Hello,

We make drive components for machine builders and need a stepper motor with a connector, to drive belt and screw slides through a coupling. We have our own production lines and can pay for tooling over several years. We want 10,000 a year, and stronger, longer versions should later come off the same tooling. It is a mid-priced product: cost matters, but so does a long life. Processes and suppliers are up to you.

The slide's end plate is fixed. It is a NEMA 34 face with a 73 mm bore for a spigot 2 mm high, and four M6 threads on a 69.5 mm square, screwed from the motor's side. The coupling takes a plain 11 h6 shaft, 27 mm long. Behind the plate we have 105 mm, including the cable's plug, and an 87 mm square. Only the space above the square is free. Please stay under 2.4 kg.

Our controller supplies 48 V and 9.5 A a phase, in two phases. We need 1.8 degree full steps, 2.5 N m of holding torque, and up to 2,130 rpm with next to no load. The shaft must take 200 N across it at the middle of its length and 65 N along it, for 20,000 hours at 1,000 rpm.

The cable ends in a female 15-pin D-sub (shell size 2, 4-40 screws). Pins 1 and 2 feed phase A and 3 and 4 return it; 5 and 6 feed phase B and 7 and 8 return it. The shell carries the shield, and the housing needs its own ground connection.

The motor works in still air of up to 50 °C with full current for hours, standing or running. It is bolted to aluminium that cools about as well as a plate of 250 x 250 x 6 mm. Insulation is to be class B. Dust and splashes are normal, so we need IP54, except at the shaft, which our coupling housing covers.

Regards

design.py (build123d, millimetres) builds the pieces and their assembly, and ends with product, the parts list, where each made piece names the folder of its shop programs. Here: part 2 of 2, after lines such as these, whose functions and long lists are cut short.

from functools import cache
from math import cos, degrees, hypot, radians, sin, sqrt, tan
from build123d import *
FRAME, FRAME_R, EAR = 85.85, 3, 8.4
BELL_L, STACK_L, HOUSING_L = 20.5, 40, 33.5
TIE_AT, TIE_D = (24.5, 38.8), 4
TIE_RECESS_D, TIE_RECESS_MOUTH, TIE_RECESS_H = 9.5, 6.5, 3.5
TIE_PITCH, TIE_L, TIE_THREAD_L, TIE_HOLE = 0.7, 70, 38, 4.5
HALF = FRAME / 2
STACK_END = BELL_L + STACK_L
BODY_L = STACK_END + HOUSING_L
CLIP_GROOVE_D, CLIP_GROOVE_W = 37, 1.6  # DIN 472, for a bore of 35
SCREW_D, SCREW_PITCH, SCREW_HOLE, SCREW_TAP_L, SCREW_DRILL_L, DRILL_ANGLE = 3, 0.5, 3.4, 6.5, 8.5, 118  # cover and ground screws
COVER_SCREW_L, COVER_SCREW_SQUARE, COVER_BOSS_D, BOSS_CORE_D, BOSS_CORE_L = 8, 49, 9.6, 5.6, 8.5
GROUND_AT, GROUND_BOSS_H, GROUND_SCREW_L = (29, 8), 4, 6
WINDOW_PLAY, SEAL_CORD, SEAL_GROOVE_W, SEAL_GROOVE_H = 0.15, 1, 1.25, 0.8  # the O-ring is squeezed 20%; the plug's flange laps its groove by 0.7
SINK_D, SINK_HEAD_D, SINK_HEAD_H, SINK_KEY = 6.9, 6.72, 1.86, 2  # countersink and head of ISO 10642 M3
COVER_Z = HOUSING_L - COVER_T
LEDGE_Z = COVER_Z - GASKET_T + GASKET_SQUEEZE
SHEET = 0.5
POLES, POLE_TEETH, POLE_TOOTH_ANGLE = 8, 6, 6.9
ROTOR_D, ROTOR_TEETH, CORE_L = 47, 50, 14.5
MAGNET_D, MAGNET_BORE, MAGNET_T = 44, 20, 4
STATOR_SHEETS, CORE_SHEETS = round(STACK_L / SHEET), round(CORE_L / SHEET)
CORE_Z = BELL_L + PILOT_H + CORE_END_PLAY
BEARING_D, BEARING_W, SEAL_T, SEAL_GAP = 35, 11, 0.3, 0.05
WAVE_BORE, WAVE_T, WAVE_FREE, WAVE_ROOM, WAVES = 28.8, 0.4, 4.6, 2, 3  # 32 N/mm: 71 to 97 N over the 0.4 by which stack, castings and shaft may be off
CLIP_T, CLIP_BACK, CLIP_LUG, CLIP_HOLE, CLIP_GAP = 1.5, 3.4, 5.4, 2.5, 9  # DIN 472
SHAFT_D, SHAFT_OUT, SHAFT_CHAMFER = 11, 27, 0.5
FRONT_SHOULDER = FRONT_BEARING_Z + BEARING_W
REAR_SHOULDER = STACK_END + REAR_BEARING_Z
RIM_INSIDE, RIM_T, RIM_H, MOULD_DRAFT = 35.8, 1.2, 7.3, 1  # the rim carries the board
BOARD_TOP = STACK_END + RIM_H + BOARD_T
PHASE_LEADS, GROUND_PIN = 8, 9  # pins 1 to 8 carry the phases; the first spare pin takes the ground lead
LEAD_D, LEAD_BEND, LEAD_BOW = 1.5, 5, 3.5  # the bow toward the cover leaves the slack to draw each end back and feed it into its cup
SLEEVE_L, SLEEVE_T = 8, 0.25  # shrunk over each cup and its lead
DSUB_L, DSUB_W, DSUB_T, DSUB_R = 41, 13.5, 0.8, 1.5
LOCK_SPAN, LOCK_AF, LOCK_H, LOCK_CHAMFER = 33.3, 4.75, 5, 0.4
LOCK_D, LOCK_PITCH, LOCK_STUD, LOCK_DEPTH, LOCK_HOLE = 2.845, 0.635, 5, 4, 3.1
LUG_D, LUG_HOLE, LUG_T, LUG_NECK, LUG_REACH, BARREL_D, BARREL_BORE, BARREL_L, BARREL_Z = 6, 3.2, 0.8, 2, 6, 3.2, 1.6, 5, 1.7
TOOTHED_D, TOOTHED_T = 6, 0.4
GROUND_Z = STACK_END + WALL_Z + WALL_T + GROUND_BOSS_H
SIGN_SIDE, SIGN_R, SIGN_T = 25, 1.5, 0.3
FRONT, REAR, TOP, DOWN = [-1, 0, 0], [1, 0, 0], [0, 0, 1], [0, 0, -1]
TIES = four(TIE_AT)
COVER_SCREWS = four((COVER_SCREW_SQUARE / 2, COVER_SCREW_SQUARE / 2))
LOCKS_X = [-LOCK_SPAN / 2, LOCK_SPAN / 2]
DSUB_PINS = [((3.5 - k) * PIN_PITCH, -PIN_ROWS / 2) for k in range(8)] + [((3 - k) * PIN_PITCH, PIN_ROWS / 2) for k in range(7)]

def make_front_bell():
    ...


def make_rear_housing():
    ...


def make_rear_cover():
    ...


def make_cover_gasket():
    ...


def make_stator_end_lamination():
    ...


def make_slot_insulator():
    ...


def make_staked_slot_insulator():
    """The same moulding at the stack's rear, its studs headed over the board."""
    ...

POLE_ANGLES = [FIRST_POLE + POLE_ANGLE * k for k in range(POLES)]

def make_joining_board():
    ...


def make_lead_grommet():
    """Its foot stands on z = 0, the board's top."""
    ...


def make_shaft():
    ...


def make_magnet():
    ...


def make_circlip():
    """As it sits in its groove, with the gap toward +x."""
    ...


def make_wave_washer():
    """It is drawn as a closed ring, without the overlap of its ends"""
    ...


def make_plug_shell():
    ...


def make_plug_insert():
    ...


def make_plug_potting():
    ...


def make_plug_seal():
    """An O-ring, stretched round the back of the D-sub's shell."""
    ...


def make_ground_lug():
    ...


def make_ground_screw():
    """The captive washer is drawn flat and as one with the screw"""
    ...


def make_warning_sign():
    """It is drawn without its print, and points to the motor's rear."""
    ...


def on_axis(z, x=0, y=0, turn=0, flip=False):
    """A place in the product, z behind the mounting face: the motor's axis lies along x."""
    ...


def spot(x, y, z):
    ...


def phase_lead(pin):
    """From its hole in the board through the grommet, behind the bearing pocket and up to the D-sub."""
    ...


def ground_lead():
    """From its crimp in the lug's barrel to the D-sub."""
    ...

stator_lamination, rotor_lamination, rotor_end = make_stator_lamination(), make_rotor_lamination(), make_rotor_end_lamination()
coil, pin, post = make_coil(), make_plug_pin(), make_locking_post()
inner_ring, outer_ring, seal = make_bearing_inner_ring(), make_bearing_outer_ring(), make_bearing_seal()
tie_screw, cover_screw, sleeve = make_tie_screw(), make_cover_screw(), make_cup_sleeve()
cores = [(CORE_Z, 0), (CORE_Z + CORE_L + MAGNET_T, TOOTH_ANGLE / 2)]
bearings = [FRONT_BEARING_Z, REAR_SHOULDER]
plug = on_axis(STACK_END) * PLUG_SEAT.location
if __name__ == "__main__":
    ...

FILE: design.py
    assembly = Compound(children=[
        on_axis(0) * make_front_bell(),  # Front bell-1
        *[on_axis(BELL_L + k * SHEET) * stator_lamination for k in range(STATOR_SHEETS - 1)],  # Stator lamination
        on_axis(STACK_END - SHEET) * make_stator_end_lamination(),  # Stator end lamination-1
        on_axis(BELL_L, flip=True) * make_slot_insulator(),  # Slot insulator-1
        on_axis(STACK_END) * make_staked_slot_insulator(),  # Staked slot insulator-1
        *[on_axis(BELL_L, turn=a) * coil for a in POLE_ANGLES],  # Coil
        on_axis(STACK_END + RIM_H) * make_joining_board(),  # Joining board-1
        on_axis(BOARD_TOP) * make_lead_grommet(),  # Lead grommet-1
        on_axis(0) * make_shaft(),  # Shaft-1
        *[on_axis(z + k * SHEET, turn=a) * rotor_lamination for z, a in cores for k in range(CORE_SHEETS - 1)],  # Rotor lamination
        *[on_axis(z + CORE_L - SHEET, turn=a) * rotor_end for z, a in cores],  # Rotor end lamination
        on_axis(CORE_Z + CORE_L) * make_magnet(),  # Magnet-1
        *[on_axis(z) * inner_ring for z in bearings],  # Bearing inner ring
        *[on_axis(z) * outer_ring for z in bearings],  # Bearing outer ring
        *[on_axis(z + side) * seal for z in bearings for side in (2 * SEAL_GAP, BEARING_W - SEAL_T)],  # Bearing seal
        on_axis(FRONT_SHOULDER + CLIP_GROOVE_W - CLIP_T) * make_circlip(),  # Circlip-1
        on_axis(REAR_SHOULDER + BEARING_W) * make_wave_washer(),  # Wave washer-1
        on_axis(STACK_END) * make_rear_housing(),  # Rear housing-1
        *[on_axis(TIE_RECESS_H, *p, flip=True) * tie_screw for p in TIES],  # Tie screw
        plug * Pos(0, 0, -SEAL_GROOVE_H / 2) * make_plug_seal(),  # Plug seal-1
        plug * make_plug_shell(),  # Plug shell-1
        plug * make_plug_insert(),  # Plug insert-1
        plug * make_plug_potting(),  # Plug potting-1
        *[plug * Pos(*p) * pin for p in DSUB_PINS],  # Plug pin
        *[plug * Pos(*p) * sleeve for p in DSUB_PINS[:GROUND_PIN]],  # Cup sleeve
        *[plug * Pos(x, 0, DSUB_T) * post for x in LOCKS_X],  # Locking post
        on_axis(GROUND_Z, *GROUND_AT, turn=90) * make_ground_lug(),  # Ground lug-1
        on_axis(GROUND_Z + LUG_T + TOOTHED_T, *GROUND_AT) * make_ground_screw(),  # Ground screw-1
        on_axis(STACK_END + LEDGE_Z) * make_cover_gasket(),  # Cover gasket-1
        on_axis(STACK_END + COVER_Z) * make_rear_cover(),  # Rear cover-1
        *[on_axis(BODY_L - (SINK_D - SINK_HEAD_D) / 2, *p) * cover_screw for p in COVER_SCREWS],  # Cover screw
        Pos(*spot(0, HALF, BELL_L + STACK_L / 2)) * make_warning_sign(),  # Warning sign-1
    ])

    def copies(name, count):
        return [f"{name}-{k + 1}" for k in range(count)]

    def put(names, way, travel):
        return {"put": names if isinstance(names, list) else [names], "from": way, "travel": travel}

    stack = copies("Stator lamination", STATOR_SHEETS - 1) + ["Stator end lamination-1"]
    core_sheets = copies("Rotor lamination", 2 * (CORE_SHEETS - 1))
    north, south = core_sheets[:CORE_SHEETS - 1] + ["Rotor end lamination-1"], core_sheets[CORE_SHEETS - 1:] + ["Rotor end lamination-2"]
    coils, pins = copies("Coil", POLES), copies("Plug pin", len(DSUB_PINS))
    sleeves = copies("Cup sleeve", GROUND_PIN)
    dsub = "sealed D-sub plug, IP67 unmated, potted, 15 turned pins, male, solder cups, 7.5 A a pin, 125 C"

    def stacked(name, sheets):
        return {"group": name, "steps": [{"put": sheets[:1]}] + [put(s, REAR, 5) for s in sheets[1:]]}

    def bearing(k):
        return {"group": f"bearing {k}", "steps": [{"put": [f"Bearing inner ring-{k}", f"Bearing outer ring-{k}"]}, put(f"Bearing seal-{2 * k - 1}", FRONT, 5), put(f"Bearing seal-{2 * k}", REAR, 5)]}

    product = {
        "name": "Hybrid stepper motor, 87 mm flange, with D-sub plug",
        "yearly": 10000,
        "pieces": {
            "Front bell": {"folder": "front_bell", "material": "aluminium A380", "finish": "#c9cacc paint"},
            "Rear housing": {"folder": "rear_housing", "material": "aluminium A380", "finish": "#c9cacc paint"},
            "Rear cover": {"folder": "rear_cover", "material": "aluminium 5052-H32", "finish": "aluminium"},
            "Cover gasket": {"folder": "cover_gasket", "material": "silicone", "finish": "black rubber"},
            # The stack's slots carry their insulating coat of epoxy powder; the finish is that of the outside.
            "Stator lamination": {"folder": "stator_lamination", "material": "electrical steel M400-50A", "finish": "#bdbec0 paint"},
            "Stator end lamination": {"folder": "stator_end_lamination", "material": "electrical steel M400-50A", "finish": "#bdbec0 paint"},
            "Rotor lamination": {"folder": "rotor_lamination", "material": "electrical steel M400-50A", "finish": "steel"},
            "Rotor end lamination": {"folder": "rotor_end_lamination", "material": "electrical steel M400-50A", "finish": "steel"},
            "Shaft": {"folder": "shaft", "material": "stainless steel 303", "finish": "stainless steel"},
            "Slot insulator": {"folder": "slot_insulator", "material": "PA6-GF30", "finish": "white plastic"},
            "Staked slot insulator": {"folder": "staked_slot_insulator", "material": "PA6-GF30", "finish": "white plastic", "set": True},
            "Coil": {"folder": "coil", "material": "copper", "finish": "copper", "flexible": True},
            "Joining board": {"folder": "joining_board", "material": "FR4", "finish": "green plastic"},
            "Lead grommet": {"folder": "lead_grommet", "material": "silicone", "finish": "black rubber"},
            "Magnet": {"bought": f"NdFeB ring magnet N38SH {MAGNET_D} x {MAGNET_BORE} x {MAGNET_T}, to be magnetised along its axis", "material": "NdFeB", "finish": "nickel", "grams": 36},
            "Bearing inner ring": {"bought": "BEARING 6202", "grams": 14},
            "Bearing outer ring": {"bought": "BEARING 6202", "grams": 30},
            "Bearing seal": {"bought": "2RS seal of the 6202 ball bearing", "material": "rubber NBR", "finish": "black rubber", "grams": 0.3},
            "Wave washer": {"bought": f"bearing preload wave spring washer, overlap type, clings in a bore of {BEARING_D}, {WAVE_T} thick, {WAVES} waves, free height {WAVE_FREE}, 85 N at {WAVE_ROOM}",
                            "material": "spring steel", "finish": "blackened steel", "flexible": True, "grams": 1.1},
            "Circlip": {"bought": "circlip for bores DIN 472 35 x 1.5", "material": "spring steel", "finish": "blackened steel", "flexible": True, "grams": 3.5},
            "Plug shell": {"bought": dsub, "material": "zinc", "finish": "nickel", "grams": 4},
            "Plug insert": {"bought": dsub, "material": "PBT-GF30 V0", "finish": "black plastic", "grams": 1},
            "Plug potting": {"bought": dsub, "material": "epoxy", "finish": "black plastic", "grams": 0.5},
            "Plug pin": {"bought": dsub, "material": "brass C360", "finish": "gold", "grams": 0.1},
            "Cup sleeve": {"bought": f"heat-shrink sleeve 2.4 / 1.2, {SLEEVE_L} long, PVDF, 175 C", "material": "PVDF", "finish": "black plastic", "grams": 0.03},
            "Plug seal": {"bought": "O-ring 20.5 x 1, silicone VMQ 70", "material": "silicone", "finish": "black rubber", "grams": 0.1},
            "Locking post": {"bought": "D-sub locking post 4-40 UNC, 5 high, with locking patch", "material": "brass C360", "finish": "nickel", "grams": 0.9, "threads": [
                {"male": True, "d": LOCK_D, "pitch": LOCK_PITCH, "from": [0, 0, 0], "to": [0, 0, -LOCK_STUD]},
                {"male": False, "d": LOCK_D, "pitch": LOCK_PITCH, "from": [0, 0, LOCK_H], "to": [0, 0, LOCK_H - LOCK_DEPTH]}]},
            "Ground lug": {"bought": "ring terminal DIN 46234 3-1", "material": "copper", "finish": "tin", "grams": 0.5},
            "Tie screw": {"bought": f"motor tie screw M{TIE_D} x {TIE_L}, pan head with cross recess as DIN 7985, 8.8, with locking patch", "material": "bolt steel 23MnB4", "finish": "zinc steel", "grams": 7, "threads": [
                {"male": True, "d": TIE_D, "pitch": TIE_PITCH, "from": [0, 0, TIE_THREAD_L - TIE_L], "to": [0, 0, -TIE_L]}]},
            "Cover screw": {"bought": f"ISO10642 M{SCREW_D}x{COVER_SCREW_L}"},  # set with medium threadlocker, which isn't listed
            "Warning sign": {"bought": f"warning sign ISO 7010 W017, hot surface, {SIGN_SIDE} a side, printed aluminium {SIGN_T} thick, self-adhesive, 120 C", "material": "aluminium 5052-H32", "finish": "#f9c80e paint", "grams": 0.2},
            "Ground screw": {"bought": f"pan head screw M{SCREW_D} x {GROUND_SCREW_L} with captive toothed washer, DIN 6900-4", "material": "bolt steel 23MnB4", "finish": "zinc steel", "grams": 0.8, "threads": [
                {"male": True, "d": SCREW_D, "pitch": SCREW_PITCH, "from": [0, 0, -TOOTHED_T], "to": [0, 0, -GROUND_SCREW_L]}]},
        },
        "bodies": {"frame": ["Front bell-1"], "rotor": ["Shaft-1", "Magnet-1", *north, *south, *copies("Bearing inner ring", 2)]},
        "joins": [
            # The strip carries a bonding varnish, and each stack is baked under pressure.
            *[[a, b, "glue"] for sheets in (stack, north, south) for a, b in zip(sheets, sheets[1:])],
            *[[sheet, "Shaft-1", "press"] for sheet in north + south + copies("Bearing inner ring", 2)],
            ["Bearing inner ring-1", "Shaft-1", "glue"],  # retaining compound in the press fit, against a knock on the shaft's end
            ["Magnet-1", north[-1], "glue"], ["Magnet-1", south[0], "glue"],
            *[[f"Bearing seal-{k + 1}", f"Bearing outer ring-{k // 2 + 1}", "press"] for k in range(4)],
            *[[c, "Joining board-1", "solder"] for c in coils],
            ["Staked slot insulator-1", "Joining board-1", "stake"],
            *[[p, "Plug insert-1", "press"] for p in pins],
            *[[s, p, "press"] for s, p in zip(sleeves, pins)],  # shrunk on
            ["Lead grommet-1", "Rear housing-1", "press"],
            ["Circlip-1", "Front bell-1", "snap"],  # it springs out against its groove's floor
            ["Wave washer-1", "Rear housing-1", "press"],  # it springs out against the seat's wall, and stays there with the mouth down
            ["Warning sign-1", stack[STATOR_SHEETS // 2], "glue"],
        ],
        "joints": [{"name": "shaft", "type": "hinge", "on": "frame", "moves": "rotor", "at": spot(0, 0, FRONT_SHOULDER), "axis": [1, 0, 0]}],
        # 50 teeth x 4 = 200 steps a turn. 40 turns in series in each branch give about 0.5 mH and 22 mV per rpm, so 47 V of the 48 at 2130 rpm.
        # With 9.5 A in both phases they hold 2.6 N m against the rated 2.5; the torque falls to nearly nothing at top speed;
        "drives": [{"joint": "shaft", "by": ["Coil-1", "Magnet-1"], "rated": 2.5, "peak": 2.5, "speed": 2130 * 6, "brake": False}],
        "tools": [{"on": "Shaft-1", "at": spot(0, 0, -SHAFT_OUT / 2), "payload_kg": 20}],  # the rated 200 N across the shaft, as a weight
        # Supply: the two H-bridges of a separate stepper controller, 48 V, 9.5 A a phase; it holds the fuse, and its stop circuit cuts them.
        # Phase A: D-sub pins 1, 2 and 3, 4; leads 1 to 4; the board's underside; coils 2 and 4 in parallel with coils 8 and 6.
        # Phase B: D-sub pins 5, 6 and 7, 8; leads 5 to 8; the board's top; coils 3 and 1 in parallel with coils 5 and 7.
        # Each pin, lead (0.6 mm2) and coil carries 4.75 A. No brake, encoder or sensor.
        # Ground: pin 9, lead 9, lug, housing. The shell takes the cable's shield, and its posts clamp it to the housing's unpainted seat.
        # Holding loses 19 W; running loses most near 1000 rpm, 48 W with the iron's 27. In still air of the rated 50 C, flanged to a machine that cools as an aluminium plate
        # of 250 x 250 x 6 does, the winding and its board then reach about 105 C of class B's 130, the leads 110 of 150, the D-sub's pins 102 of 125 and the housing 90.
        "cables": [
            *[{"d": LEAD_D, "finish": f"{colour} plastic", "through": phase_lead(k + 1)} for k, colour in enumerate(c for c in ("red", "blue", "yellow", "white") for _ in range(2))],
            {"d": LEAD_D, "finish": "green plastic", "through": ground_lead()},
        ],
        "order": [
            {"put": ["Front bell-1"]},
            bearing(1), put("@bearing 1", REAR, 25),
            put("Circlip-1", REAR, 15),
            # The cores are pressed on in a die set: the north core stands on the pins of its base, the south core on those of its ram, half a tooth further round.
            {"group": "rotor", "steps": [
                {"put": ["Shaft-1"]},
                stacked("north core", north), put("@north core", REAR, 55),
                put("Magnet-1", REAR, 40),
                stacked("south core", south), put("@south core", REAR, 40),
                bearing(2), put("@bearing 2", REAR, 20)]},
            put("@rotor", REAR, 60),  # pressed in, with a sleeve under the inner ring through the flange's opening
            {"group": "stator", "steps": [
                *stacked("stack", stack)["steps"],
                put("Slot insulator-1", FRONT, 10), put("Staked slot insulator-1", REAR, 10),
                {"put": coils, "in_place": "wound"},
                put("Joining board-1", REAR, 15),  # it comes with the eight leads soldered in
                put("Lead grommet-1", REAR, 10)]},  # slid down the leads
            put("@stator", REAR, 70),  # down two guide rods that stand in the bell's tie holes
            {"group": "housing", "steps": [{"put": ["Rear housing-1"]}, put("Wave washer-1", FRONT, 25)]},
            put("@housing", REAR, 35),  # the leads go ahead through its opening, and the grommet's nose follows them
            put(copies("Tie screw", 4), FRONT, 75),
            # The ground lead is soldered into its cup and sleeved on the bench; its lug goes through the window ahead of the D-sub.
            {"group": "plug", "steps": [{"put": ["Plug shell-1", "Plug insert-1", "Plug potting-1", *pins]}, put("Plug seal-1", DOWN, 10), put(sleeves[-1], DOWN, 10)]}, put("@plug", TOP, 20),
            put(copies("Locking post", 2), TOP, 15),
            put("Ground lug-1", REAR, 25), put("Ground screw-1", REAR, 25),
            # The row of eight cups faces the open rear, 10 deep: the phase leads are soldered there, and their sleeves slid up and shrunk.
            {"put": sleeves[:PHASE_LEADS], "path": [[0, 0, -SLEEVE_L], [20, 0, 0]]},
            put("Cover gasket-1", REAR, 10), put("Rear cover-1", REAR, 10), put(copies("Cover screw", 4), REAR, 15),
            put("Warning sign-1", TOP, 10),
            # The rotor is magnetised last, in the closed motor.
        ],
        "show": [{"move": {"shaft": 90}, "seconds": 0.8}, {"move": {"shaft": 180}, "seconds": 0.8}, {"move": {"shaft": 1260}, "seconds": 2.4, "steady": True}, {"move": {"shaft": 0}, "seconds": 2}],
        "stands": False,
        "mounted": ["Front bell-1"],
        "spec": {
            "size": [SHAFT_OUT + BODY_L, FRAME, None], "grams": 1950, "volts": 48, "ip": 54,  # but for the shaft's exit, which has only the bearing's seal
            "mates": [["Front bell-1", "NEMA 34"]],
            "loads": [{"on": "Shaft-1", "newtons": 200, "way": [0, 0, -1], "at": spot(0, 0, -SHAFT_OUT / 2)},
                      {"on": "Shaft-1", "newtons": 65, "way": [1, 0, 0], "at": spot(0, 0, -SHAFT_OUT)},
                      {"joint": "shaft", "newton_metres": 2.5}],
        },
    }
